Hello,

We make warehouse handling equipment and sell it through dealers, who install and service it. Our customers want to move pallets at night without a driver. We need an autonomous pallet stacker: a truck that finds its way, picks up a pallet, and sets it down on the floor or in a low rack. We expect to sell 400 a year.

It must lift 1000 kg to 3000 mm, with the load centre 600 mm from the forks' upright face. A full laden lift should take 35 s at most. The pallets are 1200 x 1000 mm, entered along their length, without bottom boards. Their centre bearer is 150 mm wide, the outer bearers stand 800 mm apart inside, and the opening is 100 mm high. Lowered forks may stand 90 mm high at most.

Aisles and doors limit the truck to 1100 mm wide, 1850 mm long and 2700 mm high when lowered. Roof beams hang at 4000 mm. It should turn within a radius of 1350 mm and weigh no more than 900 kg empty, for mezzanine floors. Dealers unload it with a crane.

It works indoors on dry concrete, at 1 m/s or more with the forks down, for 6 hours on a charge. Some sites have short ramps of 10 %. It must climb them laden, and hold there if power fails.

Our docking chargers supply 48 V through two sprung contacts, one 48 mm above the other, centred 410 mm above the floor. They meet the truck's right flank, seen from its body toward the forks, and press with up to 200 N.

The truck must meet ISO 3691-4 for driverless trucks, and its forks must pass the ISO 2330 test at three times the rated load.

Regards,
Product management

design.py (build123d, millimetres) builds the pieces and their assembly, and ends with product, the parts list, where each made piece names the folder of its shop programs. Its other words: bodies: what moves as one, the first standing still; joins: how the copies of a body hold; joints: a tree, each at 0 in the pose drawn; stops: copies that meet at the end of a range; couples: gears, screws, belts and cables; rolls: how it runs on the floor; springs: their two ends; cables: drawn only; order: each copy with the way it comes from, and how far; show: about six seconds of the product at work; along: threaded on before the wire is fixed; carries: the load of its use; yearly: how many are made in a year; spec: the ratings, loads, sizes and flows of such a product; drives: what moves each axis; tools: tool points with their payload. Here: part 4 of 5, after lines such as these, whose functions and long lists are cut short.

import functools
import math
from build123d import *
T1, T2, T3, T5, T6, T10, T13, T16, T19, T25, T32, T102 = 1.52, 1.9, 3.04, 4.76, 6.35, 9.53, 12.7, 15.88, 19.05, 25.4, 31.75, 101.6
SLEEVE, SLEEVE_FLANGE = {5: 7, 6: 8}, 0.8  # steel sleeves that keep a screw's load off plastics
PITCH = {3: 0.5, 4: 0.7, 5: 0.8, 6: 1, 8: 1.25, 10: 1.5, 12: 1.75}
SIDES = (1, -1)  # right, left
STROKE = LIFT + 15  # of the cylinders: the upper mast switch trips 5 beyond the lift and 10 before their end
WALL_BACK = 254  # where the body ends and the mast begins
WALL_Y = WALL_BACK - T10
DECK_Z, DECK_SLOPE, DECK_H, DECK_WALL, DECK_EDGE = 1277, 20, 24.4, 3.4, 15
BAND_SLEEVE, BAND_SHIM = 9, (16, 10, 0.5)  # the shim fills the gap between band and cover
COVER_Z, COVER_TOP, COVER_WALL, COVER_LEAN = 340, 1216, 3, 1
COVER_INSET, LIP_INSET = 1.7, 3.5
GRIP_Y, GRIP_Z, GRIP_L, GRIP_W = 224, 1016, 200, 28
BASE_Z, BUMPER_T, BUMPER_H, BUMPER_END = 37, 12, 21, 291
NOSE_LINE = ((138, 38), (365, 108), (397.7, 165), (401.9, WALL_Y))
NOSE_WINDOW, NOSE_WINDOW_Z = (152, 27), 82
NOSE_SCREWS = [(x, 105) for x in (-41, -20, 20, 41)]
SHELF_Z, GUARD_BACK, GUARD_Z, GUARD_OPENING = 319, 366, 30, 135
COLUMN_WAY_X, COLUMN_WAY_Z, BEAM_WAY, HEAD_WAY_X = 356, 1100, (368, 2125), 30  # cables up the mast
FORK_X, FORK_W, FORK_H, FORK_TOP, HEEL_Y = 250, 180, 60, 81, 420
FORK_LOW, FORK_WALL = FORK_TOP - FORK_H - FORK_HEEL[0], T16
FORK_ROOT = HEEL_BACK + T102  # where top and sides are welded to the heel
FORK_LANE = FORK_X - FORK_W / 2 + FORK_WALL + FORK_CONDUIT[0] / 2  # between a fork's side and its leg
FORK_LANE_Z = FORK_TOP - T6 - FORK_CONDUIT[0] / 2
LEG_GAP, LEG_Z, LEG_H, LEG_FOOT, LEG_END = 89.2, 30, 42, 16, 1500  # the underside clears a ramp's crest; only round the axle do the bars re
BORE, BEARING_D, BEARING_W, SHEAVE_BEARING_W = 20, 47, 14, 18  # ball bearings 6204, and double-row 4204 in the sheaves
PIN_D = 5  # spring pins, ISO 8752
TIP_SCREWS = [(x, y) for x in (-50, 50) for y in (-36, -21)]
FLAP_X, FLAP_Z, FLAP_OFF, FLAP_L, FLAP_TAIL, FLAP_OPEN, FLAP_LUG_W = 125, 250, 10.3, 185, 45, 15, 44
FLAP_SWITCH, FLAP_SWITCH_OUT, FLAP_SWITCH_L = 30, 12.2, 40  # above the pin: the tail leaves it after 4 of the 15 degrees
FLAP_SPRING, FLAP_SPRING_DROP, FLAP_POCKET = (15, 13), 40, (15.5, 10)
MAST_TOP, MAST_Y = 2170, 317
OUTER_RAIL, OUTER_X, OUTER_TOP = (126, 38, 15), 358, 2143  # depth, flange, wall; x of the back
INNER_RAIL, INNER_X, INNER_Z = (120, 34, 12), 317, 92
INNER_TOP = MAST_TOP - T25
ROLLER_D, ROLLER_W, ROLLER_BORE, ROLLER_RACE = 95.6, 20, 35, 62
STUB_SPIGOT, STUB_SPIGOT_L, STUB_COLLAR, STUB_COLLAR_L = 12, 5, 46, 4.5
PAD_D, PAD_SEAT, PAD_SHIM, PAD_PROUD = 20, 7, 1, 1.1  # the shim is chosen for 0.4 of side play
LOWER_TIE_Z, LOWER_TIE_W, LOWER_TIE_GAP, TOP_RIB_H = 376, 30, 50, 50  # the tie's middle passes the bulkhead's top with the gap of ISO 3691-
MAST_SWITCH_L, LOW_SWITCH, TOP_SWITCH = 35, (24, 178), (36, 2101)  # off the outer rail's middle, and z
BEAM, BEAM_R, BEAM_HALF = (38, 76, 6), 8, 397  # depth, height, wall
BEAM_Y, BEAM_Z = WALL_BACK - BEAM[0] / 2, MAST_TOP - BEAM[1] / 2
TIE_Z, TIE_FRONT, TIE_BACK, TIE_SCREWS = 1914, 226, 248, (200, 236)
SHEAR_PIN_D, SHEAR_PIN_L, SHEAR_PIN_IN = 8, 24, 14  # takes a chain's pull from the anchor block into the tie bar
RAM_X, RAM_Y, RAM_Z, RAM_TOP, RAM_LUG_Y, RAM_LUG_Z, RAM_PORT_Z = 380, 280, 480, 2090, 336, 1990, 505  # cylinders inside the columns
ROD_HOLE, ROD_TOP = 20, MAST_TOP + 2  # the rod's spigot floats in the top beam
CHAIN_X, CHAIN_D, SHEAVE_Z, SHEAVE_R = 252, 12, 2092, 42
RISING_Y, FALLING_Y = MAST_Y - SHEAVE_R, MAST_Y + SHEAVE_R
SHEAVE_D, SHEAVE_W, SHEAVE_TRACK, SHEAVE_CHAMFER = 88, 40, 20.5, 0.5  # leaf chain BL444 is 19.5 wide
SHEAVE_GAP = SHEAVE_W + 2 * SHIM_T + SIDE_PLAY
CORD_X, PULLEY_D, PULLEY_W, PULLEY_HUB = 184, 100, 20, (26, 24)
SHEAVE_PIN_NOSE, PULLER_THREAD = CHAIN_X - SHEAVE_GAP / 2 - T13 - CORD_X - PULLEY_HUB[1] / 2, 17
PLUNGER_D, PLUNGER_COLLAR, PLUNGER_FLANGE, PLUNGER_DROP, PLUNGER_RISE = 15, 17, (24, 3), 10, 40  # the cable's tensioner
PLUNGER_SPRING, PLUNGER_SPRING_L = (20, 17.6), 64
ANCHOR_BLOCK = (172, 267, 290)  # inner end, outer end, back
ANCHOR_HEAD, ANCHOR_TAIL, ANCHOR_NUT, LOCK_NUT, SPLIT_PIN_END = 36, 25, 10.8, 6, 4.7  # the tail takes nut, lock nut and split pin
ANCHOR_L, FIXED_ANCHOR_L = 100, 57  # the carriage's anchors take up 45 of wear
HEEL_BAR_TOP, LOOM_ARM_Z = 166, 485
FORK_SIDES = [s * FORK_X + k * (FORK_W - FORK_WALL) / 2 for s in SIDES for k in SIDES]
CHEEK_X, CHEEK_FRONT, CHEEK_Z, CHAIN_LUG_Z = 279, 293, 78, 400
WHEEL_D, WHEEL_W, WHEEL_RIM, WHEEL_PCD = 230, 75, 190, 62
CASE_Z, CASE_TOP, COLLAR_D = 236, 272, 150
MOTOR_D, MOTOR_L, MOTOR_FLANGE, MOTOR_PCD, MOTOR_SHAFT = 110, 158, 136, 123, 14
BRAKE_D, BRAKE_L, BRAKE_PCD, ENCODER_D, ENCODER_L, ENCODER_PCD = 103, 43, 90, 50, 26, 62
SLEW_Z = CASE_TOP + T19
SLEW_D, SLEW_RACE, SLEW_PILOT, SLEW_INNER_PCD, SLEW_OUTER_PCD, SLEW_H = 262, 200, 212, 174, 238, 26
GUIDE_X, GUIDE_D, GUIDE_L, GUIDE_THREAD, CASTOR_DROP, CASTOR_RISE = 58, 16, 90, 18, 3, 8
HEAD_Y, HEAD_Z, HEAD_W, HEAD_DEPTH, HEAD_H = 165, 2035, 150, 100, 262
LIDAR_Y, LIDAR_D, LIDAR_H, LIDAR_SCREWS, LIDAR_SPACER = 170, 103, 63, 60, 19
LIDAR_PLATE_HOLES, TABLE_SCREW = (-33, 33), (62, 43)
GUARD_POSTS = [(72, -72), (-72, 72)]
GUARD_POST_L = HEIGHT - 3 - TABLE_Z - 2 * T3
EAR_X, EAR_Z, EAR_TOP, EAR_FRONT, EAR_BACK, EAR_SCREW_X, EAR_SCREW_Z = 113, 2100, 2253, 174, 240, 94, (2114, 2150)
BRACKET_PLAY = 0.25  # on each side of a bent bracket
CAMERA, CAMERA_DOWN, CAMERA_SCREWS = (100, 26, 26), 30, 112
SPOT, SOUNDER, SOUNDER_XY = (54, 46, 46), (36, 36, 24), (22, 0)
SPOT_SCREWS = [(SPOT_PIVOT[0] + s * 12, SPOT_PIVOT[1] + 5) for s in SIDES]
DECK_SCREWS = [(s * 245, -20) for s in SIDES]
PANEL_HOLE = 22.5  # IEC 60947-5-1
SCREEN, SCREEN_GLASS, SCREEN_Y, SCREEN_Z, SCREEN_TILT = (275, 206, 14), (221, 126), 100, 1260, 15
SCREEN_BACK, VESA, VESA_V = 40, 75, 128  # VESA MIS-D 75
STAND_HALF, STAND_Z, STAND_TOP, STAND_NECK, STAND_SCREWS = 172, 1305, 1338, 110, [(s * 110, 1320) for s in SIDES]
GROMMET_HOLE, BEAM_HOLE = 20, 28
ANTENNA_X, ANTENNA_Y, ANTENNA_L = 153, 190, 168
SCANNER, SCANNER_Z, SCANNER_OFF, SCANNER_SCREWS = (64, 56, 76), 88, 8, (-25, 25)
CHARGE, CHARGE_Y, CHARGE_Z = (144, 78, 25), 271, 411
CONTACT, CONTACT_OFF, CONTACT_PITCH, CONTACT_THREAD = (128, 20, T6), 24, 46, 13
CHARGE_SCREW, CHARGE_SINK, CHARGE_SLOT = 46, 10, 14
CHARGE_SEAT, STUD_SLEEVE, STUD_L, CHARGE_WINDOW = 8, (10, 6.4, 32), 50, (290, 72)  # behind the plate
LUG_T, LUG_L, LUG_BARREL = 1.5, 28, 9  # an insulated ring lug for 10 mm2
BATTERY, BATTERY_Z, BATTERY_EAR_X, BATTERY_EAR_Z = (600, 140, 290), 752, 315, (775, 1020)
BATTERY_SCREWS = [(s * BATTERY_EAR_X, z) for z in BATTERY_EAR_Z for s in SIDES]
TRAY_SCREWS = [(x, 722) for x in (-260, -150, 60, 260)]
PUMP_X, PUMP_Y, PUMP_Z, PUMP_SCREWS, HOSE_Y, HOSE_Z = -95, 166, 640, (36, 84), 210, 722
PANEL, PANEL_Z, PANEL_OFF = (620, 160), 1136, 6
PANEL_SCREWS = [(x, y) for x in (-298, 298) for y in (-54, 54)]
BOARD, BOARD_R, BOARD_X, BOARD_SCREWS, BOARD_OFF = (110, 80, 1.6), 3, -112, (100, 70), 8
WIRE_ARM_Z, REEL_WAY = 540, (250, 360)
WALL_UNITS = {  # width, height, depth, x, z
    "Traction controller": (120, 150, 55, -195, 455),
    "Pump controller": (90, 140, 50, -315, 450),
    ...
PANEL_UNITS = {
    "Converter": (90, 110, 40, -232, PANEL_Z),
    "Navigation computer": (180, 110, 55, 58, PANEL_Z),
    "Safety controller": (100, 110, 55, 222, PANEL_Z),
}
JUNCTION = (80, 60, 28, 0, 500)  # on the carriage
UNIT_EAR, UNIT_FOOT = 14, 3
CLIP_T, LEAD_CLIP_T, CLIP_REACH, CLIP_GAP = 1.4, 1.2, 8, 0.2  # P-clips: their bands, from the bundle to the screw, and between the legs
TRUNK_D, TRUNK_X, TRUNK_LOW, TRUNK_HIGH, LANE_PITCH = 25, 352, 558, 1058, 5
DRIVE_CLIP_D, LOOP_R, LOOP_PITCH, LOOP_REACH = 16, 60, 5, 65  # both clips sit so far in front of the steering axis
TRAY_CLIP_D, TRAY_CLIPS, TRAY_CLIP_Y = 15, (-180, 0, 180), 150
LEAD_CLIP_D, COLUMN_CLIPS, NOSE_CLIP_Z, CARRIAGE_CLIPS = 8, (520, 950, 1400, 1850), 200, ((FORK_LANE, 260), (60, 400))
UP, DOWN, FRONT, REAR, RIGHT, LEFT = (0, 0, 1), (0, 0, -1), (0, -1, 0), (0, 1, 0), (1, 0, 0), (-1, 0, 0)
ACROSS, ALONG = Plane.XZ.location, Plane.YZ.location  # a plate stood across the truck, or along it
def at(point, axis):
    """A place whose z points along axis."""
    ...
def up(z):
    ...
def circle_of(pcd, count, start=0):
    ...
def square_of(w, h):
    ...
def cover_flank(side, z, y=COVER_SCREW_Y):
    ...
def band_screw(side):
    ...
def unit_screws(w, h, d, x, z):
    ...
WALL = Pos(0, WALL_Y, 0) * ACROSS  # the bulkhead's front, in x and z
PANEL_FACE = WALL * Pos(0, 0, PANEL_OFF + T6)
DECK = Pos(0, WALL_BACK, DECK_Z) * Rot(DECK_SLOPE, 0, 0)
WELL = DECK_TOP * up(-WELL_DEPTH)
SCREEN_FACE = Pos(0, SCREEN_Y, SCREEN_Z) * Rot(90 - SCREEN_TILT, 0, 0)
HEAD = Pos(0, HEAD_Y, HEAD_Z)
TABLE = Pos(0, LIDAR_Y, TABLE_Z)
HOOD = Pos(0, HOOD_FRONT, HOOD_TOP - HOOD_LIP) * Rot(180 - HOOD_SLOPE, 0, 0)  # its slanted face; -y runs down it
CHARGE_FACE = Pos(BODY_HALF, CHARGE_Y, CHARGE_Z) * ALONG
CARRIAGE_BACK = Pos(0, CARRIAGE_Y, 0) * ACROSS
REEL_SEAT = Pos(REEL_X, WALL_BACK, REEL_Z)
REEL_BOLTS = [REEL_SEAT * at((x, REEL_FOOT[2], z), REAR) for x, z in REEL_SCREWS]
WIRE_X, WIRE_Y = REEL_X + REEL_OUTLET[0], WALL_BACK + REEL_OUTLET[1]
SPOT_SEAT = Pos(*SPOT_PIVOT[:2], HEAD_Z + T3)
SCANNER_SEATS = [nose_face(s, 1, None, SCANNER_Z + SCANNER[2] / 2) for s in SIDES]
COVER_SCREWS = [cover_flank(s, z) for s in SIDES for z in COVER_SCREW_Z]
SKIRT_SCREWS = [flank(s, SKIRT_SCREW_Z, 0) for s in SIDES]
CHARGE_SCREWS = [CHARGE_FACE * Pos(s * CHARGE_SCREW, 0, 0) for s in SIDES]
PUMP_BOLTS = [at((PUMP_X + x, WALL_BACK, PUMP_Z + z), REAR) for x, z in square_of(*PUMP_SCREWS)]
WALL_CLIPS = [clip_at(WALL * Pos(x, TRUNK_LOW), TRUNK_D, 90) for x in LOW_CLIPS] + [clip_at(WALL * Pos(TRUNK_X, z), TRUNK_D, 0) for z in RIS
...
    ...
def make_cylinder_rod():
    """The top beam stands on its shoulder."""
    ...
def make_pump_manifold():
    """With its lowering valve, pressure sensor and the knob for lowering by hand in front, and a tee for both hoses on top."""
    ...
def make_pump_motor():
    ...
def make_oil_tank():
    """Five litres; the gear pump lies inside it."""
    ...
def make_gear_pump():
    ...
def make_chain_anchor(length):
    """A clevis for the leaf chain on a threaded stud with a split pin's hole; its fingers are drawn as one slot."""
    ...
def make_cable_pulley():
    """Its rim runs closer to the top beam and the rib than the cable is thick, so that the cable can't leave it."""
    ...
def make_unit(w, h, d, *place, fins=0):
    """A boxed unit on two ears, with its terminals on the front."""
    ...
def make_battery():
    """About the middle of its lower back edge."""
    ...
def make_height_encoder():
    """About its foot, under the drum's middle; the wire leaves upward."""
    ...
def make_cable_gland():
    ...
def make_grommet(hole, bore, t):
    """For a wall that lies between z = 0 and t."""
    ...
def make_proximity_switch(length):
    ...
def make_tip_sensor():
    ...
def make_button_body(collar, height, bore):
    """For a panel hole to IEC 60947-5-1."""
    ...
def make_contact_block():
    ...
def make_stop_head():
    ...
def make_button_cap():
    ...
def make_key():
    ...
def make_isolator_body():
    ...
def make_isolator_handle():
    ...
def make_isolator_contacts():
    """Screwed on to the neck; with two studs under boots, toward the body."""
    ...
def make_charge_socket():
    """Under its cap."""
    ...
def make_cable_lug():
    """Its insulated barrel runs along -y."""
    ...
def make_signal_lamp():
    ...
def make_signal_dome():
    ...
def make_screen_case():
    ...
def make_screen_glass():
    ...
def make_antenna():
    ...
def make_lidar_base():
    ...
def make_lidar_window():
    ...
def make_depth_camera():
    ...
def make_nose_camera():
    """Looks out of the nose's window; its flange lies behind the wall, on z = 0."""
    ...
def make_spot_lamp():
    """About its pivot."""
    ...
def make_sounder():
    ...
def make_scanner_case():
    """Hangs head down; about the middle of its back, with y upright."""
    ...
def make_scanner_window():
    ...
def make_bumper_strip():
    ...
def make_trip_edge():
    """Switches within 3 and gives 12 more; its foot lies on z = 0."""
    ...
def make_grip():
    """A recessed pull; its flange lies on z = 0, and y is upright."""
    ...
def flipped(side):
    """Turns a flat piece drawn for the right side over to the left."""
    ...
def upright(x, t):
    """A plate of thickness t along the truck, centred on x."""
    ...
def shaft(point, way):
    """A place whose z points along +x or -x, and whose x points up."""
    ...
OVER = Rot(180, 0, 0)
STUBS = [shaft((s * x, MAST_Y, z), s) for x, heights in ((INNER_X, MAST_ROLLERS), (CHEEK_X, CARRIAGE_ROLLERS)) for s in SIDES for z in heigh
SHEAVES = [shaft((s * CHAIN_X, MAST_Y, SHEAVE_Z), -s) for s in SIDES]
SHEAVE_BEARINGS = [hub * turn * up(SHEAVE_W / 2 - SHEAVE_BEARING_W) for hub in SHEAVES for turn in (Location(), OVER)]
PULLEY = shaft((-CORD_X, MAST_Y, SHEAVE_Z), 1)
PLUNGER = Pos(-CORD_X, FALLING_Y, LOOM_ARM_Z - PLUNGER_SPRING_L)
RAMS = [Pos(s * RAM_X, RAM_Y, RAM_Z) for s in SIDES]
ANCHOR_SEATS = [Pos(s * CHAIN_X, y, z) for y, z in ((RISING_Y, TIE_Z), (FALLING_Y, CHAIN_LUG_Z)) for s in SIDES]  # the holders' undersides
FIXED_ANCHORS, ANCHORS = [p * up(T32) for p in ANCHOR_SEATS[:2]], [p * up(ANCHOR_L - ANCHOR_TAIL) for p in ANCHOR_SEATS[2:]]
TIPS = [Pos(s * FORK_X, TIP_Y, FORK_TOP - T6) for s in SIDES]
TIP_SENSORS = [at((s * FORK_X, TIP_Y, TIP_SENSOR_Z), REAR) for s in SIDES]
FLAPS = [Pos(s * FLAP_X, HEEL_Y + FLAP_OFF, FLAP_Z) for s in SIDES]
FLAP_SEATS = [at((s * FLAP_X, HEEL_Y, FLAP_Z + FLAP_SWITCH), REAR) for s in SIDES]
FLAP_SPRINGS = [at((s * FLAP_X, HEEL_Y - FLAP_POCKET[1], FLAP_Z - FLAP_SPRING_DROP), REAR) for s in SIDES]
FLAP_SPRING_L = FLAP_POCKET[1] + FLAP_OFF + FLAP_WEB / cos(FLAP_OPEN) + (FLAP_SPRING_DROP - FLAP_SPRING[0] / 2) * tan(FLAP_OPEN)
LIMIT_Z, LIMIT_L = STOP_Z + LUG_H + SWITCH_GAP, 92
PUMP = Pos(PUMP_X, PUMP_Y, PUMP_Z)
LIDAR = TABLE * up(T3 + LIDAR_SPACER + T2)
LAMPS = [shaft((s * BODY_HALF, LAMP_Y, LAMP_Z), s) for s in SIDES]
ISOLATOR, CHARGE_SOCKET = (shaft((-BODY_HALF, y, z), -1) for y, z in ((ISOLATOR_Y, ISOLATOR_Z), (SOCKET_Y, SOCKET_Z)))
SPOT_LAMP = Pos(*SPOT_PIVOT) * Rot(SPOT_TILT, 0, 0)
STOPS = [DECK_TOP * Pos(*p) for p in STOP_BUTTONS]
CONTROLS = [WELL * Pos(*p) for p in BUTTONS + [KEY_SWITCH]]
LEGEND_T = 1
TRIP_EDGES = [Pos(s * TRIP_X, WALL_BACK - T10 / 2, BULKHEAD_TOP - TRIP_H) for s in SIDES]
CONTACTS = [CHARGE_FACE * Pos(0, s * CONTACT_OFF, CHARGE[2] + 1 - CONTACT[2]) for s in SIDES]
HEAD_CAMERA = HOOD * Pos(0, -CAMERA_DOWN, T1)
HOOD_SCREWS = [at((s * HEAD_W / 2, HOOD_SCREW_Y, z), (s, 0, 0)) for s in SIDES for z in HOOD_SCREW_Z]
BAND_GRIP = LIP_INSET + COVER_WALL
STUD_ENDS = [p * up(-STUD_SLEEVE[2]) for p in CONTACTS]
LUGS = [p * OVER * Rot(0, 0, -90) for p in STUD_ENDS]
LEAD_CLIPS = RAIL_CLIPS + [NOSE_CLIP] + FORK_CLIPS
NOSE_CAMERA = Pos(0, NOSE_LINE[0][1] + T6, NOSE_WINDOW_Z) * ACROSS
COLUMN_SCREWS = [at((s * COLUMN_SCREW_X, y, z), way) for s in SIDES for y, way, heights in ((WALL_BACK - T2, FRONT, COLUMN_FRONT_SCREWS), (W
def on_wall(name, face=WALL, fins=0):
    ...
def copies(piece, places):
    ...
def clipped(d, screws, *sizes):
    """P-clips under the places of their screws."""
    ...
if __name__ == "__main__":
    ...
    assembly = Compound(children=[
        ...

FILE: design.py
        up(LOWER_TIE_Z) * make_lower_tie(),  # Lower tie-1
        Pos(0, MAST_Y - INNER_RAIL[0] / 2 + T6, INNER_TOP - TOP_RIB_H) * ACROSS * make_top_rib(),  # Top rib-1
        *copies(make_sheave_cheek(), [Pos(0, MAST_Y, SHEAVE_Z) * upright(s * (CHAIN_X - k * (SHEAVE_GAP + T13) / 2), T13) for s in SIDES for k in SIDES]),  # Sheave cheek
        *copies(make_chain_sheave(), SHEAVES),  # Chain sheave
        *copies(make_sleeve(28.6, BORE, SHEAVE_BEARING_W), SHEAVE_BEARINGS),  # Sheave bearing inner ring
        *copies(make_sleeve(BEARING_D, 29.2, SHEAVE_BEARING_W), SHEAVE_BEARINGS),  # Sheave bearing outer ring
        *copies(make_sleeve(28, BORE + 0.1, SHEAVE_W - 2 * SHEAVE_BEARING_W), [hub * up(SHEAVE_BEARING_W - SHEAVE_W / 2) for hub in SHEAVES]),  # Sheave spacer
        *copies(make_sheave_pin(), [hub * OVER * Rot(0, 0, 90) * up(-SHEAVE_GAP / 2 - T13 - SHEAVE_PIN_NOSE) for hub in SHEAVES]),  # Sheave pin
        PULLEY * make_cable_pulley(),  # Cable pulley-1
        PULLEY * up(-PULLEY_HUB[1] / 2) * make_inner_race(10.1, *PULLEY_HUB),  # Pulley hub-1
        PULLEY * up(PULLEY_HUB[1] / 2) * make_cap_screw(10, 40),  # Pulley screw-1
        *copies(make_sleeve(PIN_D, 3, 50), [at((s * (CHAIN_X - (SHEAVE_GAP + T13) / 2), MAST_Y - 25, SHEAVE_Z), REAR) for s in SIDES]),  # Sheave lock pin
        *copies(make_roller_stub(), STUBS),  # Roller stub
        *copies(make_sleeve(19, 13, PAD_SHIM), [p * up(STUB_COLLAR_L + ROLLER_W - PAD_SEAT) for p in STUBS]),  # Pad shim
        *copies(make_side_pad(), [p * up(STUB_COLLAR_L + ROLLER_W - PAD_SEAT + PAD_SHIM) for p in STUBS]),  # Side pad
        *copies(make_inner_race(ROLLER_BORE, ROLLER_RACE, ROLLER_W), [p * up(STUB_COLLAR_L) for p in STUBS]),  # Roller inner ring
        *copies(make_outer_race(ROLLER_D, ROLLER_RACE, ROLLER_W, 2), [p * up(STUB_COLLAR_L) for p in STUBS]),  # Mast roller
        RAMS[0] * make_cylinder_barrel(),  # Right cylinder barrel-1
        RAMS[1] * make_left_cylinder_barrel(),  # Left cylinder barrel-1
        *copies(make_cylinder_rod(), RAMS),  # Cylinder rod
        *copies(make_cap_screw(8, 20), [at((s * (OUTER_X + 8), RAM_LUG_Y, RAM_LUG_Z), (s, 0, 0)) for s in SIDES]),  # Cylinder screw
        *copies(make_sleeve(30, 8.4, 1.5), [Pos(s * RAM_X, RAM_Y, ROD_TOP) for s in SIDES]),  # Rod washer
        *copies(make_button_screw(8, 16), [Pos(s * RAM_X, RAM_Y, ROD_TOP + 1.5) for s in SIDES]),  # Rod screw
        *copies(make_anchor_block(), [up(TIE_Z + T32 / 2) * flipped(s) for s in SIDES]),  # Anchor block
        *copies(make_cap_screw(10, 60), [at((s * x, ANCHOR_BLOCK[2], TIE_Z + T32 / 2), REAR) for s in SIDES for x in TIE_SCREWS]),  # Anchor block screw
        *copies(make_sleeve(SHEAR_PIN_D, 5, SHEAR_PIN_L), [at((s * CHAIN_X, TIE_BACK - SHEAR_PIN_IN, TIE_Z + T32 / 2), REAR) for s in SIDES]),  # Shear pin
        *copies(make_cable_gland(), [Pos(-CORD_X, RISING_Y, TIE_Z + T32), Pos(-CORD_X, FALLING_Y, LOOM_ARM_Z + T13 + PLUNGER_DROP)]),  # Cable gland
        *copies(make_chain_anchor(FIXED_ANCHOR_L), FIXED_ANCHORS),  # Fixed anchor
        *copies(make_chain_anchor(ANCHOR_L), ANCHORS),  # Chain anchor
        *copies(make_nut(12, 18, ANCHOR_NUT), [p * up(-ANCHOR_NUT) for p in ANCHOR_SEATS] + [p * up(T19) for p in ANCHOR_SEATS[2:]]),  # Anchor nut
        *copies(make_nut(12, 18, LOCK_NUT), [p * up(-ANCHOR_NUT - LOCK_NUT) for p in ANCHOR_SEATS]),  # Anchor lock nut
        *copies(make_split_pin(), [p * Pos(6, 0, SPLIT_PIN_END - length) * ALONG for places, length in ((FIXED_ANCHORS, FIXED_ANCHOR_L), (ANCHORS, ANCHOR_L)) for p in places]),  # Split pin

        Pos(0, HEEL_Y, 0) * ACROSS * make_carriage_plate(),  # Carriage plate-1
        Pos(0, HEEL_Y, 0) * ACROSS * make_heel_bar(),  # Heel bar-1
        make_right_fork_heel(),  # Right fork heel-1
        make_left_fork_heel(),  # Left fork heel-1
        *copies(make_carriage_cheek(), [upright(s * (CHEEK_X - T13 / 2), T13) for s in SIDES]),  # Carriage cheek
        *copies(make_chain_lug(), [Pos(s * CHAIN_X, FALLING_Y, CHAIN_LUG_Z + T19 / 2) * flipped(s) * up(-T19 / 2) for s in SIDES]),  # Chain lug
        Pos(WIRE_X, WIRE_Y, WIRE_ARM_Z) * make_wire_arm(),  # Wire arm-1
        Pos(-CORD_X, FALLING_Y, LOOM_ARM_Z) * make_loom_arm(),  # Loom arm-1
        PLUNGER * up(-PLUNGER_FLANGE[1]) * make_cable_plunger(),  # Cable plunger-1
        PLUNGER * make_sleeve(*PLUNGER_SPRING, PLUNGER_SPRING_L),  # Plunger spring-1
        *copies(make_fork_top(), TIPS),  # Fork top
        *copies(make_fork_side(), [Pos(0, FORK_ROOT, FORK_TOP - FORK_H) * upright(x, FORK_WALL) for x in FORK_SIDES]),  # Fork side
        *copies(make_fork_conduit(), [at((s * FORK_LANE, LEG_END - 9, FORK_LANE_Z), FRONT) for s in SIDES]),  # Fork conduit
        *copies(make_tip_bracket(), TIPS),  # Tip bracket
        *copies(make_sunk_screw(5, 12), [tip * Pos(x, y, T6) for tip in TIPS for x, y in TIP_SCREWS]),  # Tip screw
        *copies(make_tip_sensor(), TIP_SENSORS),  # Fork tip sensor
        *copies(make_nut(18, 24, 4), [p * up(-T6 - 4) for p in TIP_SENSORS]),  # Tip sensor nut
        *copies(make_flap_lug(), FLAPS),  # Flap lug
        *copies(make_pallet_flap(), [p * Rot(FLAP_OPEN, 0, 0) for p in FLAPS]),  # Pallet flap
        *copies(make_sleeve(PIN_D, 3, 50), [p * upright(0, 50) for p in FLAPS]),  # Flap pin
        *copies(make_sleeve(*FLAP_SPRING, FLAP_SPRING_L), FLAP_SPRINGS),  # Flap spring
        *copies(make_proximity_switch(FLAP_SWITCH_L), [seat * up(FLAP_SWITCH_OUT) * OVER for seat in FLAP_SEATS]),  # Pallet switch
        CARRIAGE_BACK * Pos(*JUNCTION[3:]) * make_unit(*JUNCTION),  # Fork junction box-1

        PUMP * make_pump_manifold(),  # Pump manifold-1
        PUMP * shaft((-30, 0, 0), -1) * make_pump_motor(),  # Pump motor-1
        PUMP * Pos(30, 0, 0) * ALONG * make_gear_pump(),  # Gear pump-1
        PUMP * Pos(30, 0, 0) * ALONG * make_oil_tank(),  # Oil tank-1
        *copies(make_sunk_screw(8, 25), PUMP_BOLTS),  # Pump screw
        make_battery_tray(),  # Battery tray-1
        *copies(make_cap_screw(8, 14), [WALL * Pos(x, z, T5) for x, z in TRAY_SCREWS]),  # Tray screw
        *copies(make_cap_screw(8, 12), [WALL * Pos(x, z, 4) for x, z in BATTERY_SCREWS]),  # Battery screw
        Pos(0, WALL_Y, BATTERY_Z) * make_battery(),  # Battery-1
        on_wall("Traction controller", fins=12),  # Traction controller-1
        on_wall("Pump controller", fins=9),  # Pump controller-1
        on_wall("Steering controller", fins=6),  # Steering controller-1
        on_wall("Charge contactor"),  # Charge contactor-1
        on_wall("Main contactor"),  # Main contactor-1
        on_wall("Main fuse"),  # Main fuse-1
        on_wall("Steering fuse"),  # Steering fuse-1
        WALL * Pos(0, PANEL_Z, PANEL_OFF) * make_electronics_panel(),  # Electronics panel-1
        *copies(make_sleeve(12, 6.4, PANEL_OFF), [WALL * Pos(x, PANEL_Z + z) for x, z in PANEL_SCREWS]),  # Panel spacer
        *copies(make_cap_screw(6, 20), [PANEL_FACE * Pos(x, PANEL_Z + z) for x, z in PANEL_SCREWS]),  # Panel screw
        on_wall("Converter", PANEL_FACE, 9),  # Converter-1
        on_wall("Navigation computer", PANEL_FACE, 18),  # Navigation computer-1
        on_wall("Safety controller", PANEL_FACE),  # Safety controller-1
        PANEL_FACE * Pos(BOARD_X, PANEL_Z, BOARD_OFF) * make_io_board(),  # IO board-1
        *copies(make_standoff(), [PANEL_FACE * Pos(BOARD_X + x, PANEL_Z + z) for x, z in square_of(*BOARD_SCREWS)]),  # Board standoff
        *copies(make_cap_screw(3, 6), [PANEL_FACE * Pos(BOARD_X + x, PANEL_Z + z, BOARD_OFF + BOARD[2]) for x, z in square_of(*BOARD_SCREWS)]),  # Board screw
        REEL_SEAT * make_height_encoder(),  # Height encoder-1
        *copies(make_cap_screw(5, 10), [face * Pos(x, z, UNIT_FOOT) for face, units in ((WALL, WALL_UNITS.values()), (PANEL_FACE, PANEL_UNITS.values()), (CARRIAGE_BACK, [JUNCTION])) for unit in units for x, z in unit_screws(*unit)]),  # Unit screw
        *copies(make_cap_screw(5, 12), REEL_BOLTS),  # Reel screw
        *clipped(TRUNK_D, WALL_CLIPS + PANEL_CLIPS),  # Trunk clip
        *clipped(DRIVE_CLIP_D, LOOP_CLIPS),  # Drive lead clip

        *copies(make_button_screw(5, 10), [p * up(2 * CLIP_T + CLIP_GAP) for p in WALL_CLIPS + PANEL_CLIPS + LOOP_CLIPS]),  # Clip screw
        *clipped(TRAY_CLIP_D, CHARGE_CLIPS),  # Tray clip
        *copies(make_sleeve(10, 5.3, 1), [p * up(2 * CLIP_T + CLIP_GAP) for p in CHARGE_CLIPS]),  # Tray clip washer
        *copies(make_button_screw(5, 8), [p * up(2 * CLIP_T + CLIP_GAP + 1) for p in CHARGE_CLIPS]),  # Tray clip screw
        *clipped(LEAD_CLIP_D, LEAD_CLIPS, LEAD_CLIP_T, 10, 4.4),  # Lead clip
        *copies(make_button_screw(4, 8), [p * up(2 * LEAD_CLIP_T + CLIP_GAP) for p in LEAD_CLIPS]),  # Lead clip screw

        make_right_column_cover(),  # Right column cover-1
        make_left_column_cover(),  # Left column cover-1
        *copies(make_button_screw(5, 10), COLUMN_SCREWS),  # Column screw
        *copies(make_signal_lamp(), LAMPS),  # Signal lamp
        *copies(make_signal_dome(), [p * up(12) for p in LAMPS]),  # Signal dome
        ISOLATOR * make_isolator_body(),  # Isolator body-1
        ISOLATOR * make_isolator_handle(),  # Isolator handle-1
        ISOLATOR * make_isolator_contacts(),  # Isolator contacts-1
        CHARGE_SOCKET * make_charge_socket(),  # Charge socket-1
        HEAD * make_head_floor(),  # Head floor-1
        *copies(make_head_side(), [HEAD * upright(s * (HEAD_W - T3) / 2, T3) for s in SIDES]),  # Head side
        make_right_head_ear(),  # Right head ear-1
        make_left_head_ear(),  # Left head ear-1
        *copies(make_cap_screw(6, 10), [at((s * EAR_SCREW_X, WALL_BACK - BEAM[0] - T3, z), FRONT) for s in SIDES for z in EAR_SCREW_Z]),  # Head screw
        TABLE * make_lidar_table(),  # Lidar table-1
        *copies(make_sleeve(8, 4.3, LIDAR_SPACER), [TABLE * Pos(x, y, T3) for x, y in square_of(LIDAR_SCREWS, LIDAR_SCREWS)]),  # Lidar spacer
        LIDAR * up(-T2) * make_lidar_plate(),  # Lidar plate-1
        LIDAR * make_lidar_base(),  # Navigation lidar-1
        LIDAR * make_lidar_window(),  # Lidar window-1
        *copies(make_cap_screw(4, 30), [TABLE * Pos(*p) * OVER for p in square_of(LIDAR_SCREWS, LIDAR_SCREWS)]),  # Lidar screw
        TABLE * Pos(*TABLE_SCREW, T3) * make_cap_screw(4, 6),  # Table screw-1
        *copies(make_guard_post(), [TABLE * Pos(x, y, T3) for x, y in GUARD_POSTS]),  # Guard post
        TABLE * up(T3 + GUARD_POST_L) * make_lidar_guard(),  # Lidar guard-1
        *copies(make_button_screw(5, 10), [TABLE * Pos(*p) * end for end in (OVER, up(2 * T3 + GUARD_POST_L)) for p in GUARD_POSTS]),  # Guard screw
        HOOD * make_camera_hood(),  # Camera hood-1
        make_hood_lid(),  # Hood lid-1
        *copies(make_button_screw(5, 14), HOOD_SCREWS),  # Hood screw
        *copies(make_nut(5, 8, 6.2), [p * up(-2 * T3 - BRACKET_PLAY) * OVER for p in HOOD_SCREWS]),  # Hood nut
        HOOD * make_camera_visor(),  # Camera visor-1
        HEAD_CAMERA * make_depth_camera(),  # Depth camera-1
        *copies(make_button_screw(4, 12), [HEAD_CAMERA * Pos(s * CAMERA_SCREWS / 2, 0, 2) for s in SIDES]),  # Camera screw
        *copies(make_nut(4, 7, 5), [HEAD_CAMERA * Pos(s * CAMERA_SCREWS / 2, 0, -T1 - T3) * OVER for s in SIDES]),  # Camera nut
        SPOT_SEAT * make_spot_bracket(),  # Spot bracket-1
        SPOT_LAMP * make_spot_lamp(),  # Warning spot-1
        *copies(make_button_screw(5, 10), [SPOT_LAMP * at((s * (SPOT[0] / 2 + T3 + BRACKET_PLAY), 0, 0), (s, 0, 0)) for s in SIDES]),  # Spot pivot screw
        *copies(make_cap_screw(4, 14), [Pos(*p, HEAD_Z) * OVER for p in SPOT_SCREWS]),  # Spot screw
        *copies(make_nut(4, 7, 5), [Pos(*p, HEAD_Z + 2 * T3) for p in SPOT_SCREWS]),  # Spot nut
        HEAD * Pos(*SOUNDER_XY, T3) * make_sounder(),  # Sounder-1
        *copies(make_cap_screw(4, 10), [HEAD * Pos(SOUNDER_XY[0], SOUNDER_XY[1] + s * 12) * OVER for s in SIDES]),  # Sounder screw

        make_front_cover(),  # Front cover-1
        *copies(make_grip(), [cover_flank(s, GRIP_Z, GRIP_Y) for s in SIDES]),  # Grip
        make_band(),  # Band-1
        *copies(make_sleeve(18, 6.4, 1.6), [band_screw(s) * up(z) for z in (0, -BAND_GRIP - 1.6) for s in SIDES]),  # Band washer
        *copies(make_button_screw(6, 20), [band_screw(s) * up(1.6) for s in SIDES]),  # Band screw
        *copies(make_sleeve(BAND_SLEEVE, 6.4, BAND_GRIP), [band_screw(s) * up(-BAND_GRIP) for s in SIDES]),  # Band sleeve
        *copies(make_sleeve(*BAND_SHIM), [band_screw(s) * up(-LIP_INSET) for s in SIDES]),  # Band shim
        *copies(make_nut(6, 10, 7), [band_screw(s) * up(-BAND_GRIP - 1.6) * OVER for s in SIDES]),  # Band nut
        *copies(make_limiter(6, COVER_WALL), COVER_SCREWS),  # Cover sleeve
        make_skirt(),  # Skirt-1
        *copies(make_button_screw(6, 10), [p * up(SLEEVE_FLANGE) for p in COVER_SCREWS] + SKIRT_SCREWS),  # Cover screw
        *copies(make_trip_edge(), TRIP_EDGES),  # Trip edge
        DECK * make_deck(),  # Deck-1
        *copies(make_limiter(5, DECK_WALL), [WELL * Pos(*p) for p in DECK_SCREWS]),  # Deck sleeve
        *copies(make_button_screw(5, 10), [WELL * Pos(*p, SLEEVE_FLANGE) for p in DECK_SCREWS]),  # Deck screw
        *copies(make_sleeve(60, PANEL_HOLE, LEGEND_T), STOPS),  # Stop legend
        *copies(make_button_body(30, 11, 18), [p * up(LEGEND_T) for p in STOPS]),  # Emergency stop body
        *copies(make_stop_head(), [p * up(LEGEND_T) for p in STOPS]),  # Emergency stop button
        *copies(make_contact_block(), [p * up(LEGEND_T) for p in STOPS]),  # Emergency stop contacts
        *copies(make_button_body(30, 12, 22), CONTROLS[:-1]),  # Button body
        CONTROLS[0] * make_button_cap(),  # Reset button-1
        *copies(make_button_cap(), CONTROLS[1:-1]),  # Push button
        *copies(make_contact_block(), CONTROLS[:-1]),  # Button contacts
        CONTROLS[-1] * make_button_body(30, 12, 22),  # Key switch-1
        CONTROLS[-1] * make_key(),  # Key-1
        CONTROLS[-1] * make_contact_block(),  # Key switch contacts-1
        *copies(make_sleeve(29, 22, 6), [p * up(-DECK_WALL - 6) for p in STOPS + CONTROLS] + [p * up(-T2 - 6) for p in LAMPS + [ISOLATOR, CHARGE_SOCKET]]),  # Panel nut
        make_screen_stand(),  # Screen stand-1
        *copies(make_cap_screw(5, 10), [WALL * Pos(x, z, T3) for x, z in STAND_SCREWS]),  # Stand screw
        SCREEN_FACE * make_screen_case(),  # Touch screen-1
        SCREEN_FACE * Pos(0, (SCREEN[1] - SCREEN_GLASS[1]) / 2 + 7, -2) * make_screen_glass(),  # Screen glass-1
        *copies(make_button_screw(4, 10), [SCREEN_FACE * Pos(x, VESA_V + v, -SCREEN_BACK - T3) * OVER for x, v in square_of(VESA, VESA)]),  # Screen screw
        *copies(make_grommet(GROMMET_HOLE, 12, T3), [TABLE, Pos(0, ANTENNA_Y, STAND_Z)]),  # Grommet
        *copies(make_grommet(BEAM_HOLE, 23, BEAM[2]), [at((s * HEAD_WAY_X, WALL_BACK - BEAM[0] + BEAM[2], BEAM_Z), FRONT) for s in SIDES]),  # Beam grommet
        *copies(make_antenna(), [Pos(s * ANTENNA_X, ANTENNA_Y, STAND_Z + T3) for s in SIDES]),  # Antenna
        *copies(make_nut(6, 10, 3.2), [Pos(s * ANTENNA_X, ANTENNA_Y, STAND_Z - 3.2) for s in SIDES]),  # Antenna nut

        up(BASE_Z - 1) * make_bumper_strip(),  # Bumper strip-1
        NOSE_CAMERA * make_nose_camera(),  # Nose camera-1
        *copies(make_button_screw(4, 12), [at((x, NOSE_LINE[0][1], z), FRONT) for x, z in NOSE_SCREWS]),  # Nose screw
        *copies(make_scanner_bracket(), SCANNER_SEATS),  # Scanner bracket
        *copies(make_scanner_case(), [seat * up(SCANNER_OFF) for seat in SCANNER_SEATS]),  # Safety scanner
        *copies(make_scanner_window(), [seat * Pos(0, -SCANNER[2] / 2, SCANNER_OFF + SCANNER[1] / 2) * Rot(90, 0, 0) for seat in SCANNER_SEATS]),  # Scanner window
        *copies(make_button_screw(6, 10), [seat * Pos(0, v, T3) for seat in SCANNER_SEATS for v in SCANNER_SCREWS]),  # Scanner bracket screw
        *copies(make_button_screw(6, 10), [seat * at((s * (SCANNER[0] / 2 + T3 + BRACKET_PLAY), 0, SCANNER_OFF + SCANNER[1] / 2), (s, 0, 0)) for seat in SCANNER_SEATS for s in SIDES]),  # Scanner screw
        CHARGE_FACE * make_charge_insulator(),  # Charge insulator-1
        *copies(make_charge_contact(), CONTACTS),  # Charge contact
        *copies(make_sunk_screw(5, 18), [p * Pos(s * CONTACT_PITCH, 0, CONTACT[2]) for p in CONTACTS for s in SIDES]),  # Contact screw
        *copies(make_sunk_screw(6, STUD_L), [p * Pos(0, 0, CONTACT[2]) for p in CONTACTS]),  # Contact stud
        *copies(make_sleeve(*STUD_SLEEVE), STUD_ENDS),  # Stud sleeve
        *copies(make_sleeve(14, 10.2, 12), STUD_ENDS),  # Stud insulator
        *copies(make_cable_lug(), LUGS),  # Cable lug
        *copies(make_nut(6, 10, 7), [p * OVER * up(LUG_T) for p in STUD_ENDS]),  # Stud nut
        *copies(make_limiter(6, CHARGE[2] - CHARGE_SINK + CHARGE_SEAT), [p * up(CHARGE[2] - CHARGE_SINK) for p in CHARGE_SCREWS]),  # Charge plate sleeve
        *copies(make_cap_screw(6, 30), [p * up(CHARGE[2] - CHARGE_SINK + SLEEVE_FLANGE) for p in CHARGE_SCREWS]),  # Charge plate screw
    ])


# The product

def each(name, count=2, first=1):
    return [f"{name}-{k}" for k in range(first, first + count)]


def one(*names):
    return [f"{name}-1" for name in names]


def made(material, finish, *names):
    return {name: {"folder": name.lower().replace(" ", "_"), "material": material, "finish": finish} for name in names}


def unit(bought, *parts):
    """The parts of a bought unit: name, material, finish, grams and any threads."""
    return {name: {"bought": bought, "material": material, "finish": finish, "grams": grams, **({"threads": threads[0]} if threads else {})} for name, material, finish, grams, *threads in parts}


def standard(bought, *names, finish="zinc steel"):
    return {name: {"bought": bought, "finish": finish} for name in names}


def locked(bought, *names, finish="zinc steel"):
    """Screws that come with a locking patch on their thread."""
    return standard(f"{bought}, nylon patch", *names, finish=finish)


def thread(d, start, end, pitch=None, male=False):
    return [{"male": male, "d": d, "pitch": pitch or PITCH[d], "from": list(start), "to": list(end)}]


def tapped(d, points, start, end):
    """Threads along z at points (x, y)."""
    return [t for x, y in points for t in thread(d, (x, y, start), (x, y, end))]


S235, S355, S690, SHEET = "mild steel S235", "structural steel S355", "structural steel S690QL", "steel DC01"
GREY, BLACK, ZINC, DARK, GROUND = "#38383a paint", "#202022 paint", "zinc steel", "blackened steel", "ground steel"
GEARBOX = "spur and bevel wheel gearbox 30:1, oil filled, taper roller bearings, 1500 kg wheel load"
TRACTION = "permanent-magnet servo motor 48 V 1.2 kW, 3000 rpm, 3.8 N m, 11.5 N m peak"
CYLINDER = f"single-acting hydraulic cylinder 35/28 x {STROKE}, 18 MPa, G1/4 burst valve"
BUTTON = "raised push button for a 22 mm hole, momentary, 1 NO, 24 V"
M22 = thread(22, (0, 0, -14), (0, 0, 0), 1.5, True)

pieces = {
    **made(S235, GREY, "Bulkhead", "Drive guard", "Guard panel", "Drive shelf", "Drive lug", "Lead post", "Leg toe", "Cover tab", "Charge tab", "Deck tab", "Head beam", "Beam cap", "Column cap", "Lifting eye", "Cylinder foot", "Charge post", "Mast conduit", "Battery tray"),
    **made(S235, BLACK, "Base plate", "Nose skid", "Nose wall", "Bumper post", "Flap lug", "Wire arm", "Loom arm", "Fork conduit", "Tip bracket", "Scanner bracket", "Screen stand"),
    **made(S355, GREY, "Outer rail", "Inner rail", "Tie bar", "Top beam", "Top rib", "Lower tie", "Sheave cheek", "Anchor block", "Roller stub", "Lidar table", "Guard post"),
    **made(S355, BLACK, "Leg bar", "Inner leg bar", "Leg web", "Carriage plate", "Carriage cheek", "Chain lug", "Heel bar", "Fork top"),
    **made(S690, BLACK, "Right fork heel", "Left fork heel", "Fork side"),
    **made(S235, GREY, "Head floor", "Head side", "Right head ear", "Left head ear", "Lidar guard", "Camera hood", "Spot bracket"),
    **made(SHEET, GREY, "Right column cover", "Left column cover", "Lidar plate", "Hood lid", "Camera visor"),
    **made(SHEET, BLACK, "Skirt", "Pallet flap"),
    **made(S235, ZINC, "Castor bracket", "Castor back", "Castor gusset", "Castor carrier", "Drive plate", "Lead bracket"),
    **made("steel C45", DARK, "Load axle", "Sheave pin", "Chain sheave", "Ring gear", "Steering stop"),
    **made("alloy steel 42CrMo4", DARK, "Steering pinion"),
    **made("phosphor bronze", "bronze", "Guide bush"),
    **made("brass C360", "brass", "Cable plunger"),
    **made("spring steel", DARK, "Castor spring"),
    **made("acetal (POM)", "white plastic", "Side pad"),
    **made("acetal (POM)", "#2c7a46 plastic", "Charge insulator"),
    **made("brass C260", "brass", "Charge contact"),
    **made("aluminium 5052-H32", "aluminium", "Electronics panel"),
    **made("ABS", "#b4b5b7 paint", "Front cover"),
    **made("ABS", "#f26a12 plastic", "Band"),
    **made("ABS", "#262628 plastic", "Deck"),
    **made("FR4", "green", "IO board"),

    **unit(GEARBOX,
           ("Gearbox case", "cast iron", "grey paint", 12500, tapped(8, circle_of(SLEW_INNER_PCD, 8, 22.5), CASE_TOP, CASE_TOP - 13) + tapped(6, circle_of(MOTOR_PCD, 4, 45), CASE_TOP, CASE_TOP - 12)),
           ("Gearbox cover", "cast iron", "grey paint", 250), ("Wheel shaft", "steel", GROUND, 2250, tapped(10, circle_of(WHEEL_PCD, 5), -14, 0)), ("Layshaft", "steel", GROUND, 1340), ("Input pinion", "steel", GROUND, 47),
           ("Wheel bearing cone", "bearing steel", GROUND, 154), ("Wheel bearing cup", "bearing steel", GROUND, 76), ("Layshaft bearing cone", "bearing steel", GROUND, 52), ("Layshaft bearing cup", "bearing steel", GROUND, 28),
           ("Wheel shaft seal", "rubber NBR", "black rubber", 12)),
    **unit("polyurethane drive wheel 230 x 75, five holes on 62, 1200 kg", ("Drive wheel centre", "steel", "grey paint", 5300), ("Drive tyre", "polyurethane", "#2e2e30 plastic", 1180)),
    **unit(TRACTION,
           ("Traction motor housing", "aluminium", "black paint", 1650, tapped(5, circle_of(BRAKE_PCD, 3, 90), MOTOR_L, MOTOR_L - 12)), ("Traction stator", "steel and copper", "copper", 3900), ("Traction rotor", "steel", GROUND, 2150),
           ("Motor bearing inner ring", "bearing steel", GROUND, 24), ("Motor bearing outer ring", "bearing steel", GROUND, 41)),
    **unit("spring-applied brake 7.5 N m, 24 V 25 W, bore 14, 103 x 43, with a spring-back hand release and a switch that watches its armature", ("Brake body", "steel", ZINC, 1360, tapped(3, circle_of(ENCODER_PCD, 2), BRAKE_L, BRAKE_L - 8)), ("Brake disc", "steel", DARK, 144)),
    **unit("hollow-shaft safety encoder 50 mm, sine and cosine, 1024 periods, PL d, 5 V", ("Traction encoder", "aluminium", "black plastic", 90), ("Encoder disc", "aluminium", "aluminium", 20)),
    **unit("four-point slewing bearing 150 x 262 x 28, sealed, static 160 kN, 6 kN m", ("Slewing inner ring", "bearing steel", GROUND, 2830), ("Slewing outer ring", "bearing steel", GROUND, 4480, tapped(8, circle_of(SLEW_OUTER_PCD, 8, 22.5), SHELF_Z - SLEW_Z, 2))),
    **unit("geared servo motor 48 V 400 W, 28 N m at the output of its planetary gearbox 32:1 (the motor alone gives 1.27 N m), absolute safety encoder", ("Steering servo", "aluminium", "black paint", 2500), ("Servo shaft", "steel", GROUND, 320, thread(5, (0, 0, 0.5), (0, 0, 14)))),
    **unit("polyurethane load roller 80 x 85, for two bearings 6204, 800 kg", ("Load wheel hub", "steel", DARK, 1030), ("Load wheel tyre", "polyurethane", "#55565a plastic", 200)),
    **unit("twin-wheel swivel castor, top plate 120 x 96, 80 x 29 Vulkollan, 450 kg rolling, 900 kg static", ("Castor plate", "steel", ZINC, 740), ("Castor fork", "steel", ZINC, 780), ("Castor wheels", "polyurethane on steel", "#2e2e30 plastic", 1100)),
    **unit("mast roller bearing 35 x 95.6 x 20, sealed, static 32 kN", ("Roller inner ring", "bearing steel", GROUND, 350), ("Mast roller", "bearing steel", GROUND, 610)),
    **standard("BEARING 6204", "Bearing inner ring", "Bearing outer ring", finish=GROUND),
    **unit("double-row ball bearing 4204-2RS, 20 x 47 x 18, static 12.5 kN", ("Sheave bearing inner ring", "bearing steel", GROUND, 46), ("Sheave bearing outer ring", "bearing steel", GROUND, 94)),
    **unit("cable pulley 100 x 20 on a sealed ball bearing, bore 10", ("Cable pulley", "PA6", "black plastic", 140), ("Pulley hub", "steel", ZINC, 95)),
    **unit(CYLINDER, ("Right cylinder barrel", "steel", "black paint", 5950), ("Left cylinder barrel", "steel", "black paint", 5950), ("Cylinder rod", "steel", "chrome", 7950, thread(8, (0, 0, ROD_TOP - RAM_Z), (0, 0, ROD_TOP - RAM_Z - 18)))),
    **unit("hydraulic power unit 48 V 2 kW, 8 l/min, relief valve at 17 MPa, with check, proportional lowering and manual lowering valves",
           ("Pump manifold", "aluminium", "aluminium", 3200, [t for x, z in square_of(*PUMP_SCREWS) for t in thread(8, (x, WALL_Y - PUMP_Y, z), (x, WALL_Y - PUMP_Y - 20, z))]),
           ("Pump motor", "steel", "black paint", 9500), ("Gear pump", "aluminium", "aluminium", 1200), ("Oil tank", "HDPE, with its oil", "white plastic", 4900)),
    **unit("anchor M12 x 100 for leaf chain BL444, drilled for a split pin", ("Chain anchor", "steel", DARK, 165, thread(12, (0, 0, -ANCHOR_L), (0, 0, 0), male=True))),
    **unit("anchor M12 x 57 for leaf chain BL444, drilled for a split pin", ("Fixed anchor", "steel", DARK, 127, thread(12, (0, 0, -FIXED_ANCHOR_L), (0, 0, 0), male=True))),
    **unit("opened split pin ISO1234 3.2 x 20, in 12 mm pin, zinc-plated steel", ("Split pin", "mild steel", ZINC, 1.4)),
    **unit("shoulder screw ISO 7379 16 x 90, M12", ("Guide screw", "steel", DARK, 195, thread(12, (0, 0, -GUIDE_THREAD), (0, 0, 0), male=True))),
    **unit("lithium iron phosphate battery 48 V 70 Ah, with management board, protection and thermistors", ("Battery", "steel case", "#3c4a5c paint", 40000)),
    **unit("servo drive 48 V 90 A peak, CAN, key input with precharge, safe stop 1, safe torque off", ("Traction controller", "aluminium", "aluminium", 1300)),
    **unit("dc motor controller 48 V 120 A, CAN, key input with precharge, two-channel enable", ("Pump controller", "aluminium", "aluminium", 900)),
    **unit("servo drive 48 V 30 A peak, CAN, key input with precharge, safe torque off", ("Steering controller", "aluminium", "aluminium", 450)),
    **unit("dc contactor 48 V 150 A, coil 24 V, mirror contact", ("Main contactor", "PA6", "black plastic", 420), ("Charge contactor", "PA6", "black plastic", 420)),
    **unit("fuse holder with fuses 100 A, 25 A and 10 A, 80 V", ("Main fuse", "PA6", "black plastic", 190)),
    **unit("battery isolator switch 150 A, 60 V, for a 22 mm hole", ("Isolator body", "PA6", "black plastic", 25, M22), ("Isolator handle", "PA6", "#c81e1e plastic", 12), ("Isolator contacts", "PA6", "black plastic", 150, thread(22, (0, 0, -9), (0, 0, -14), 1.5))),
    **unit("charging socket, two poles and a pilot switch 2 NC that the plug opens, keyed, 30 A 60 V, M22, with cap", ("Charge socket", "PA6", "black plastic", 35, M22)),
    **unit("fuse holder with fuse 20 A, 80 V, and a through terminal for minus", ("Steering fuse", "PA6", "black plastic", 60)),
    **unit("dc converter 48 V to 24 V, 10 A", ("Converter", "aluminium", "aluminium", 600)),
    **unit("navigation computer 24 V 35 W, with inertial sensor, Wi-Fi, CAN and Ethernet switch", ("Navigation computer", "aluminium", "black paint", 1500)),
    **unit("two-channel safety controller 24 V, with speed and angle monitoring, 8k2 inputs and a two-pole brake output 2 A", ("Safety controller", "PC", "yellow plastic", 450)),
    **unit("sensor junction box with five glands and spring terminals", ("Fork junction box", "PA6", "grey plastic", 140)),
    **unit("draw-wire absolute encoder 5 m, CAN, 24 V", ("Height encoder", "aluminium", "aluminium", 700)),  # a full lift draws 3.2 m
    **unit("inductive proximity switch M12 x 92, 24 V, sensing 4 mm", ("Steering limit switch", "brass", "nickel", 45, thread(12, (0, 0, 0), (0, 0, LIMIT_L), 1, True))),
    **unit("inductive proximity switch M12 x 40, 24 V, sensing 4 mm", ("Pallet switch", "brass", "nickel", 24, thread(12, (0, 0, 0), (0, 0, FLAP_SWITCH_L), 1, True))),
    **unit("inductive safety switch M12 x 35, flush, 24 V, sensing 4 mm, two outputs, PL d", ("Mast switch", "brass", "nickel", 22, thread(12, (0, 0, 0), (0, 0, MAST_SWITCH_L), 1, True))),
    **unit("cable gland M12, for 3 to 6 mm", ("Cable gland", "PA6", "black plastic", 4, thread(12, (0, 0, -8), (0, 0, 0), 1.5, True))),
    **unit("sensor nut M12 x 1", ("Switch nut", "brass", "nickel", 4, thread(12, (0, 0, 0), (0, 0, 4), 1))),
    **unit("infrared sensor M18, 24 V, 300 mm", ("Fork tip sensor", "PBT", "black plastic", 30, thread(18, (0, 0, -34), (0, 0, 0), 1, True))),
    **unit("sensor nut M18 x 1", ("Tip sensor nut", "PBT", "black plastic", 3, thread(18, (0, 0, 0), (0, 0, 4), 1))),
    **unit("navigation lidar, 16 lines, 360 deg, 24 V 9 W", ("Navigation lidar", "aluminium", BLACK, 520, tapped(4, square_of(LIDAR_SCREWS, LIDAR_SCREWS), 0, 10)), ("Lidar window", "PC", "#d8262a plastic", 310)),
    **unit("safety laser scanner, 270 deg, 24 V 4 W", ("Safety scanner", "aluminium", BLACK, 330, [t for s in SIDES for t in thread(6, (s * SCANNER[0] / 2, 0, SCANNER[1] / 2), (s * (SCANNER[0] / 2 - 9), 0, SCANNER[1] / 2))]), ("Scanner window", "PC", "black plastic", 50)),
    **unit("stereo depth camera, 5 V 3 W", ("Depth camera", "aluminium", "#5a5b5e paint", 110)),
    **unit("stereo depth camera with flange, 5 V 3 W", ("Nose camera", "aluminium", "#3a3b3e paint", 110, tapped(4, [(x, z - NOSE_WINDOW_Z) for x, z in NOSE_SCREWS], 0, -6))),
    **unit("blue spot LED lamp 24 V 6 W", ("Warning spot", "aluminium", GREY, 190, [t for s in SIDES for t in thread(5, (s * SPOT[0] / 2, 0, 0), (s * (SPOT[0] / 2 - 9), 0, 0))])),
    **unit("sounder 24 V 2 W", ("Sounder", "ABS", "black plastic", 40, tapped(4, [(0, 12), (0, -12)], 0, 8))),
    **unit("dome signal lamp 50 mm, M22, 24 V 2 W", ("Signal lamp", "PC", "black plastic", 30, thread(22, (0, 0, -16), (0, 0, 0), 1.5, True)), ("Signal dome", "PC", "#d0d0d0 plastic", 15)),
    **unit("touch screen 10.1 inch, 24 V 10 W, VESA 75", ("Touch screen", "aluminium", "#3a3a3c paint", 1350, tapped(4, [(x, VESA_V + v) for x, v in square_of(VESA, VESA)], -SCREEN_BACK, 9 - SCREEN_BACK)), ("Screen glass", "glass", "#8e8e90 plastic", 105)),
    **unit("Wi-Fi antenna, 2.4 and 5 GHz, M6 stud", ("Antenna", "TPE", "black plastic", 22, thread(6, (0, 0, -12), (0, 0, 0), male=True))),
    **unit("mushroom emergency stop 40 mm for a 22 mm hole, turn to release, 2 NC", ("Emergency stop body", "PA6", "black plastic", 14, M22), ("Emergency stop button", "PA6", "#e01818 plastic", 14), ("Emergency stop contacts", "PA6", "grey plastic", 28)),
    **unit("emergency stop legend disc 60 mm", ("Stop legend", "PC", "#e6c81e plastic", 3)),
    **unit(BUTTON, ("Button body", "PA6", "black plastic", 12, M22), ("Reset button", "PA6", "#1e5ac8 plastic", 6), ("Push button", "PA6", "#6a6a6c plastic", 6), ("Button contacts", "PA6", "grey plastic", 18)),
    **unit("key-operated selector 22 mm, two positions, 1 NO, 60 V 10 A", ("Key switch", "PA6", "black plastic", 25, M22), ("Key", "brass", "nickel", 12), ("Key switch contacts", "PA6", "grey plastic", 18)),
    **unit("panel nut M22 x 1.5", ("Panel nut", "PA6", "grey plastic", 3, thread(22, (0, 0, 0), (0, 0, 6), 1.5))),
    **unit("self-adhesive safety switch edge 12 x 21, 8k2", ("Bumper strip", "rubber EPDM", "black rubber", 380)),
    **unit("self-adhesive safety switch edge 9.5 x 25 x 136, 8k2, trips in 3 mm, 12 mm overtravel, PL d", ("Trip edge", "rubber EPDM", "#38383a rubber", 25)),
    **unit("recessed pull 230 x 36", ("Grip", "ABS", "#9c9d9f plastic", 22)),
    **unit("rubber buffer sleeve 26 x 19.2 x 20", ("Stop buffer", "rubber NR", "black rubber", 6)),
    **unit("compression spring 1 x 15 x 60, 8 coils, 0.46 N/mm", ("Flap spring", "spring steel", ZINC, 3)),
    **unit("compression spring 1.2 x 20 x 110, 10 coils, 0.32 N/mm", ("Plunger spring", "spring steel", ZINC, 6)),
    **unit("shim ring DIN 988 20 x 28 x 1.5", ("Shim", "steel", GROUND, 3.5)),
    **unit("spacer ring 20 x 28 x 4", ("Sheave spacer", "steel", GROUND, 9)),
    **unit("spacer sleeve 25 x 20.2 x 57", ("Wheel spacer", "steel", GROUND, 76)),
    **unit("shim washer 10.5 x 20 x 1", ("Drive shim", "steel", GROUND, 2)),  # chosen from 0.5 to 2, so that the drive plate lies true on its welded lugs
    **unit("large washer 8.4 x 30 x 1.5", ("Rod washer", "steel", DARK, 8)),
    **unit("shim ring DIN 988 13 x 19 x 1", ("Pad shim", "steel", GROUND, 1)),
    **unit("spring pin ISO 8752 5 x 50", ("Axle pin", "spring steel", DARK, 5)),
    **unit("spring pin ISO 8752 5 x 50", ("Sheave lock pin", "spring steel", DARK, 5)),
    **unit("spring pin ISO 8752 8 x 24", ("Shear pin", "spring steel", DARK, 6)),
    **unit("spring pin ISO 8752 5 x 50", ("Flap pin", "spring steel", DARK, 5)),
    **unit("large washer 5.3 x 20 x 1.5", ("Pinion washer", "steel", ZINC, 3)),
    **unit("large washer ISO 7093 M6", ("Band washer", "steel", DARK, 3)),
    **unit("flanged compression limiter 8 x 6.3 x 3", ("Cover sleeve", "steel", DARK, 0.5)),
    **unit("flanged compression limiter 8 x 6.3 x 23", ("Charge plate sleeve", "steel", ZINC, 4)),
    **unit("spacer sleeve 9 x 6.4 x 6.5", ("Band sleeve", "steel", ZINC, 1.6)),
    **unit("shim ring DIN 988 10 x 16 x 0.5", ("Band shim", "steel", GROUND, 0.5)),
    **unit("brass spacer sleeve 10 x 6.4 x 32", ("Stud sleeve", "brass", "brass", 13)),
    **unit("nylon spacer sleeve 14 x 10.2 x 12", ("Stud insulator", "PA6", "white plastic", 1)),
    **unit("insulated ring cable lug M6, 10 mm2", ("Cable lug", "copper", "tin", 5)),
    **unit("nylon P-clip 25 mm, 12 wide, M5, black", ("Trunk clip", "PA6", "black plastic", 2.3)),
    **unit("nylon P-clip 16 mm, 12 wide, M5, black", ("Drive lead clip", "PA6", "black plastic", 1.6)),
    **unit("nylon P-clip 15 mm, 12 wide, M5, black", ("Tray clip", "PA6", "black plastic", 1.5)),
    **unit("nylon P-clip 8 mm, 10 wide, M4, black", ("Lead clip", "PA6", "black plastic", 0.8)),
    **unit("flanged compression limiter 7 x 5.3 x 3.4", ("Deck sleeve", "steel", DARK, 0.5)),
    **unit("slit snap-in cable grommet for a 20 mm hole in 3 mm sheet, bore 12", ("Grommet", "rubber EPDM", "black rubber", 3)),
    **unit("slit snap-in cable grommet for a 28 mm hole in 6 mm plate, bore 23", ("Beam grommet", "rubber EPDM", "black rubber", 4)),
    **unit("slit snap-in cable grommet for a 24 mm hole in 19 mm plate, bore 14", ("Shelf grommet", "rubber EPDM", "black rubber", 9)),
    **unit("spacer sleeve 12 x 6.4 x 6", ("Panel spacer", "aluminium", "aluminium", 2)),
    **unit("spacer sleeve 8 x 4.3 x 19", ("Lidar spacer", "aluminium", "black anodised aluminium", 2)),
    **unit("hexagon standoff M3 x 8, male and female", ("Board standoff", "brass", "nickel", 2, thread(3, (0, 0, -4), (0, 0, 0), male=True) + thread(3, (0, 0, BOARD_OFF), (0, 0, 2)))),

    **locked("ISO4762 M3x6", "Board screw"), **locked("ISO4762 M3x8", "Encoder screw"),
    **locked("ISO4762 M4x6", "Table screw", finish=DARK), **locked("ISO4762 M4x10", "Sounder screw", finish=DARK), **standard("ISO4762 M4x14", "Spot screw", finish=DARK), **locked("ISO4762 M4x30", "Lidar screw", finish=DARK),
    **locked("ISO4762 M5x10", "Unit screw", "Stand screw", finish=DARK), **locked("ISO4762 M5x12", "Pinion screw", "Reel screw"), **locked("ISO4762 M5x50", "Brake screw"), **locked("ISO4762 M5x55", "Lead bracket screw"),
    **locked("ISO4762 M6x10", "Head screw", finish=DARK), **locked("ISO4762 M6x20", "Motor screw", "Servo screw", "Panel screw"), **locked("ISO4762 M6x30", "Charge plate screw", finish=DARK),
    **locked("ISO4762 M8x12", "Battery screw"), **locked("ISO4762 M8x14", "Tray screw"), **locked("ISO4762 M8x20", "Castor screw", "Cylinder screw"), **locked("ISO4762 M8x35", "Slewing screw"), **locked("ISO4762 M8x55", "Ring gear screw"),
    **locked("ISO4762 M10x25", "Wheel screw"), **locked("ISO4762 M10x35", "Drive plate screw"), **locked("ISO4762 M10x40", "Pulley screw", finish=DARK), **locked("ISO4762 M10x60", "Anchor block screw", finish=DARK),
    **locked("ISO7380 M4x8", "Lead clip screw", finish=DARK), **locked("ISO7380 M4x10", "Screen screw", finish=DARK), **locked("ISO7380 M4x12", "Nose screw", finish=DARK), **standard("ISO7380 M4x12", "Camera screw", finish=DARK),
    **locked("ISO7380 M5x8", "Tray clip screw", finish=DARK), **locked("ISO7380 M5x10", "Column screw", "Deck screw", "Guard screw", "Clip screw", "Spot pivot screw", finish=DARK), **standard("ISO7380 M5x14", "Hood screw", finish=DARK),
    **locked("ISO7380 M6x10", "Cover screw", "Scanner bracket screw", "Scanner screw", "Guard panel screw", finish=DARK), **standard("ISO7380 M6x20", "Band screw", finish=DARK), **locked("ISO7380 M8x16", "Rod screw", finish=DARK),
    **locked("ISO10642 M5x12", "Tip screw", finish=DARK), **standard("ISO10642 M5x18", "Contact screw"), **standard("ISO10642 M6x50", "Contact stud"),
    **locked("ISO10642 M8x25", "Pump screw", finish=DARK), **locked("ISO10642 M10x20", "Castor bracket screw", finish=DARK), **locked("ISO10642 M10x35", "Post screw", finish=DARK),
    **standard("ISO7089 M5", "Tray clip washer"), **standard("ISO10511 M4", "Camera nut", "Spot nut"), **standard("ISO7040 M5", "Hood nut"), **standard("ISO7040 M6", "Band nut", "Stud nut"), **standard("ISO4035 M6", "Antenna nut"), **standard("ISO4032 M12", "Anchor nut", finish=DARK), **standard("ISO4035 M12", "Anchor lock nut", finish=DARK),
}

HANDS = ((1, "right"), (2, "left"))

bodies = {
    "chassis": one("Bulkhead"),
    "steered drive": one("Gearbox case", "Gearbox cover", "Wheel shaft seal", "Traction motor housing", "Traction stator", "Brake body", "Traction encoder", "Ring gear", "Slewing inner ring", "Brake screw", "Lead bracket", "Drive lead clip") + ["Clip screw-13"]
    + each("Wheel bearing cup") + each("Layshaft bearing cup") + each("Motor bearing outer ring") + each("Motor screw", 4) + each("Lead bracket screw") + each("Encoder screw") + each("Ring gear screw", 8),
    "drive wheel": one("Wheel shaft", "Drive wheel centre", "Drive tyre") + each("Wheel bearing cone") + each("Wheel screw", 5),
    "layshaft": one("Layshaft") + each("Layshaft bearing cone"),
    "rotor": one("Traction rotor", "Input pinion", "Brake disc", "Encoder disc") + each("Motor bearing inner ring"),
    "pinion": one("Steering pinion", "Servo shaft", "Pinion washer", "Pinion screw"),
    "inner mast": one("Top beam", "Top rib", "Lower tie", "Pulley hub", "Pulley screw") + each("Inner rail") + each("Sheave cheek", 4) + each("Sheave pin") + each("Sheave lock pin") + each("Sheave bearing inner ring", 4) + each("Sheave spacer") + each("Shim", 4, 5)
    + each("Roller stub", 4) + each("Pad shim", 4) + each("Side pad", 4) + each("Roller inner ring", 4) + each("Cylinder rod") + each("Rod washer") + each("Rod screw"),
    "cable pulley": one("Cable pulley"),
    "carriage": one("Carriage plate", "Heel bar", "Right fork heel", "Left fork heel", "Wire arm", "Loom arm", "Plunger spring", "Fork junction box") + each("Fork conduit") + each("Lead clip", 4, 10) + each("Lead clip screw", 4, 10)
    + each("Carriage cheek") + each("Chain lug") + each("Fork top") + each("Fork side", 4) + each("Tip bracket") + each("Tip screw", 8) + each("Fork tip sensor")
    + each("Tip sensor nut") + each("Flap lug") + each("Flap pin") + each("Flap spring") + each("Pallet switch") + each("Switch nut", 4, 5) + each("Unit screw", 2, 21) + each("Chain anchor") + each("Anchor nut", 4, 3)
    + each("Anchor lock nut", 2, 3) + each("Split pin", 2, 3) + each("Roller stub", 4, 5) + each("Pad shim", 4, 5) + each("Side pad", 4, 5) + each("Roller inner ring", 4, 5),
    "plunger": ["Cable plunger-1", "Cable gland-2"],
    **{f"roller {k}": [f"Mast roller-{k}"] for k in range(1, 9)},
}
for k, hand in HANDS:
    bodies |= {
        f"{hand} sheave": [f"Chain sheave-{k}"] + each("Sheave bearing outer ring", 2, 2 * k - 1),
        f"{hand} load wheel": [f"Load wheel hub-{k}", f"Load wheel tyre-{k}"] + each("Bearing outer ring", 2, 2 * k - 1),
        f"{hand} flap": [f"Pallet flap-{k}"],
        f"{hand} castor carrier": [f"Castor carrier-{k}", f"Castor plate-{k}"] + each("Guide screw", 2, 2 * k - 1) + each("Castor screw", 4, 4 * k - 3),
        f"{hand} castor fork": [f"Castor fork-{k}"],
        f"{hand} castor wheels": [f"Castor wheels-{k}"],
    }


def joint(name, kind, on, moves, place, axis, span=None, **more):
    return {"name": name, "type": kind, "on": on, "moves": moves, "at": list(place.position), "axis": list(axis), **({"range": span} if span else {}), **more}
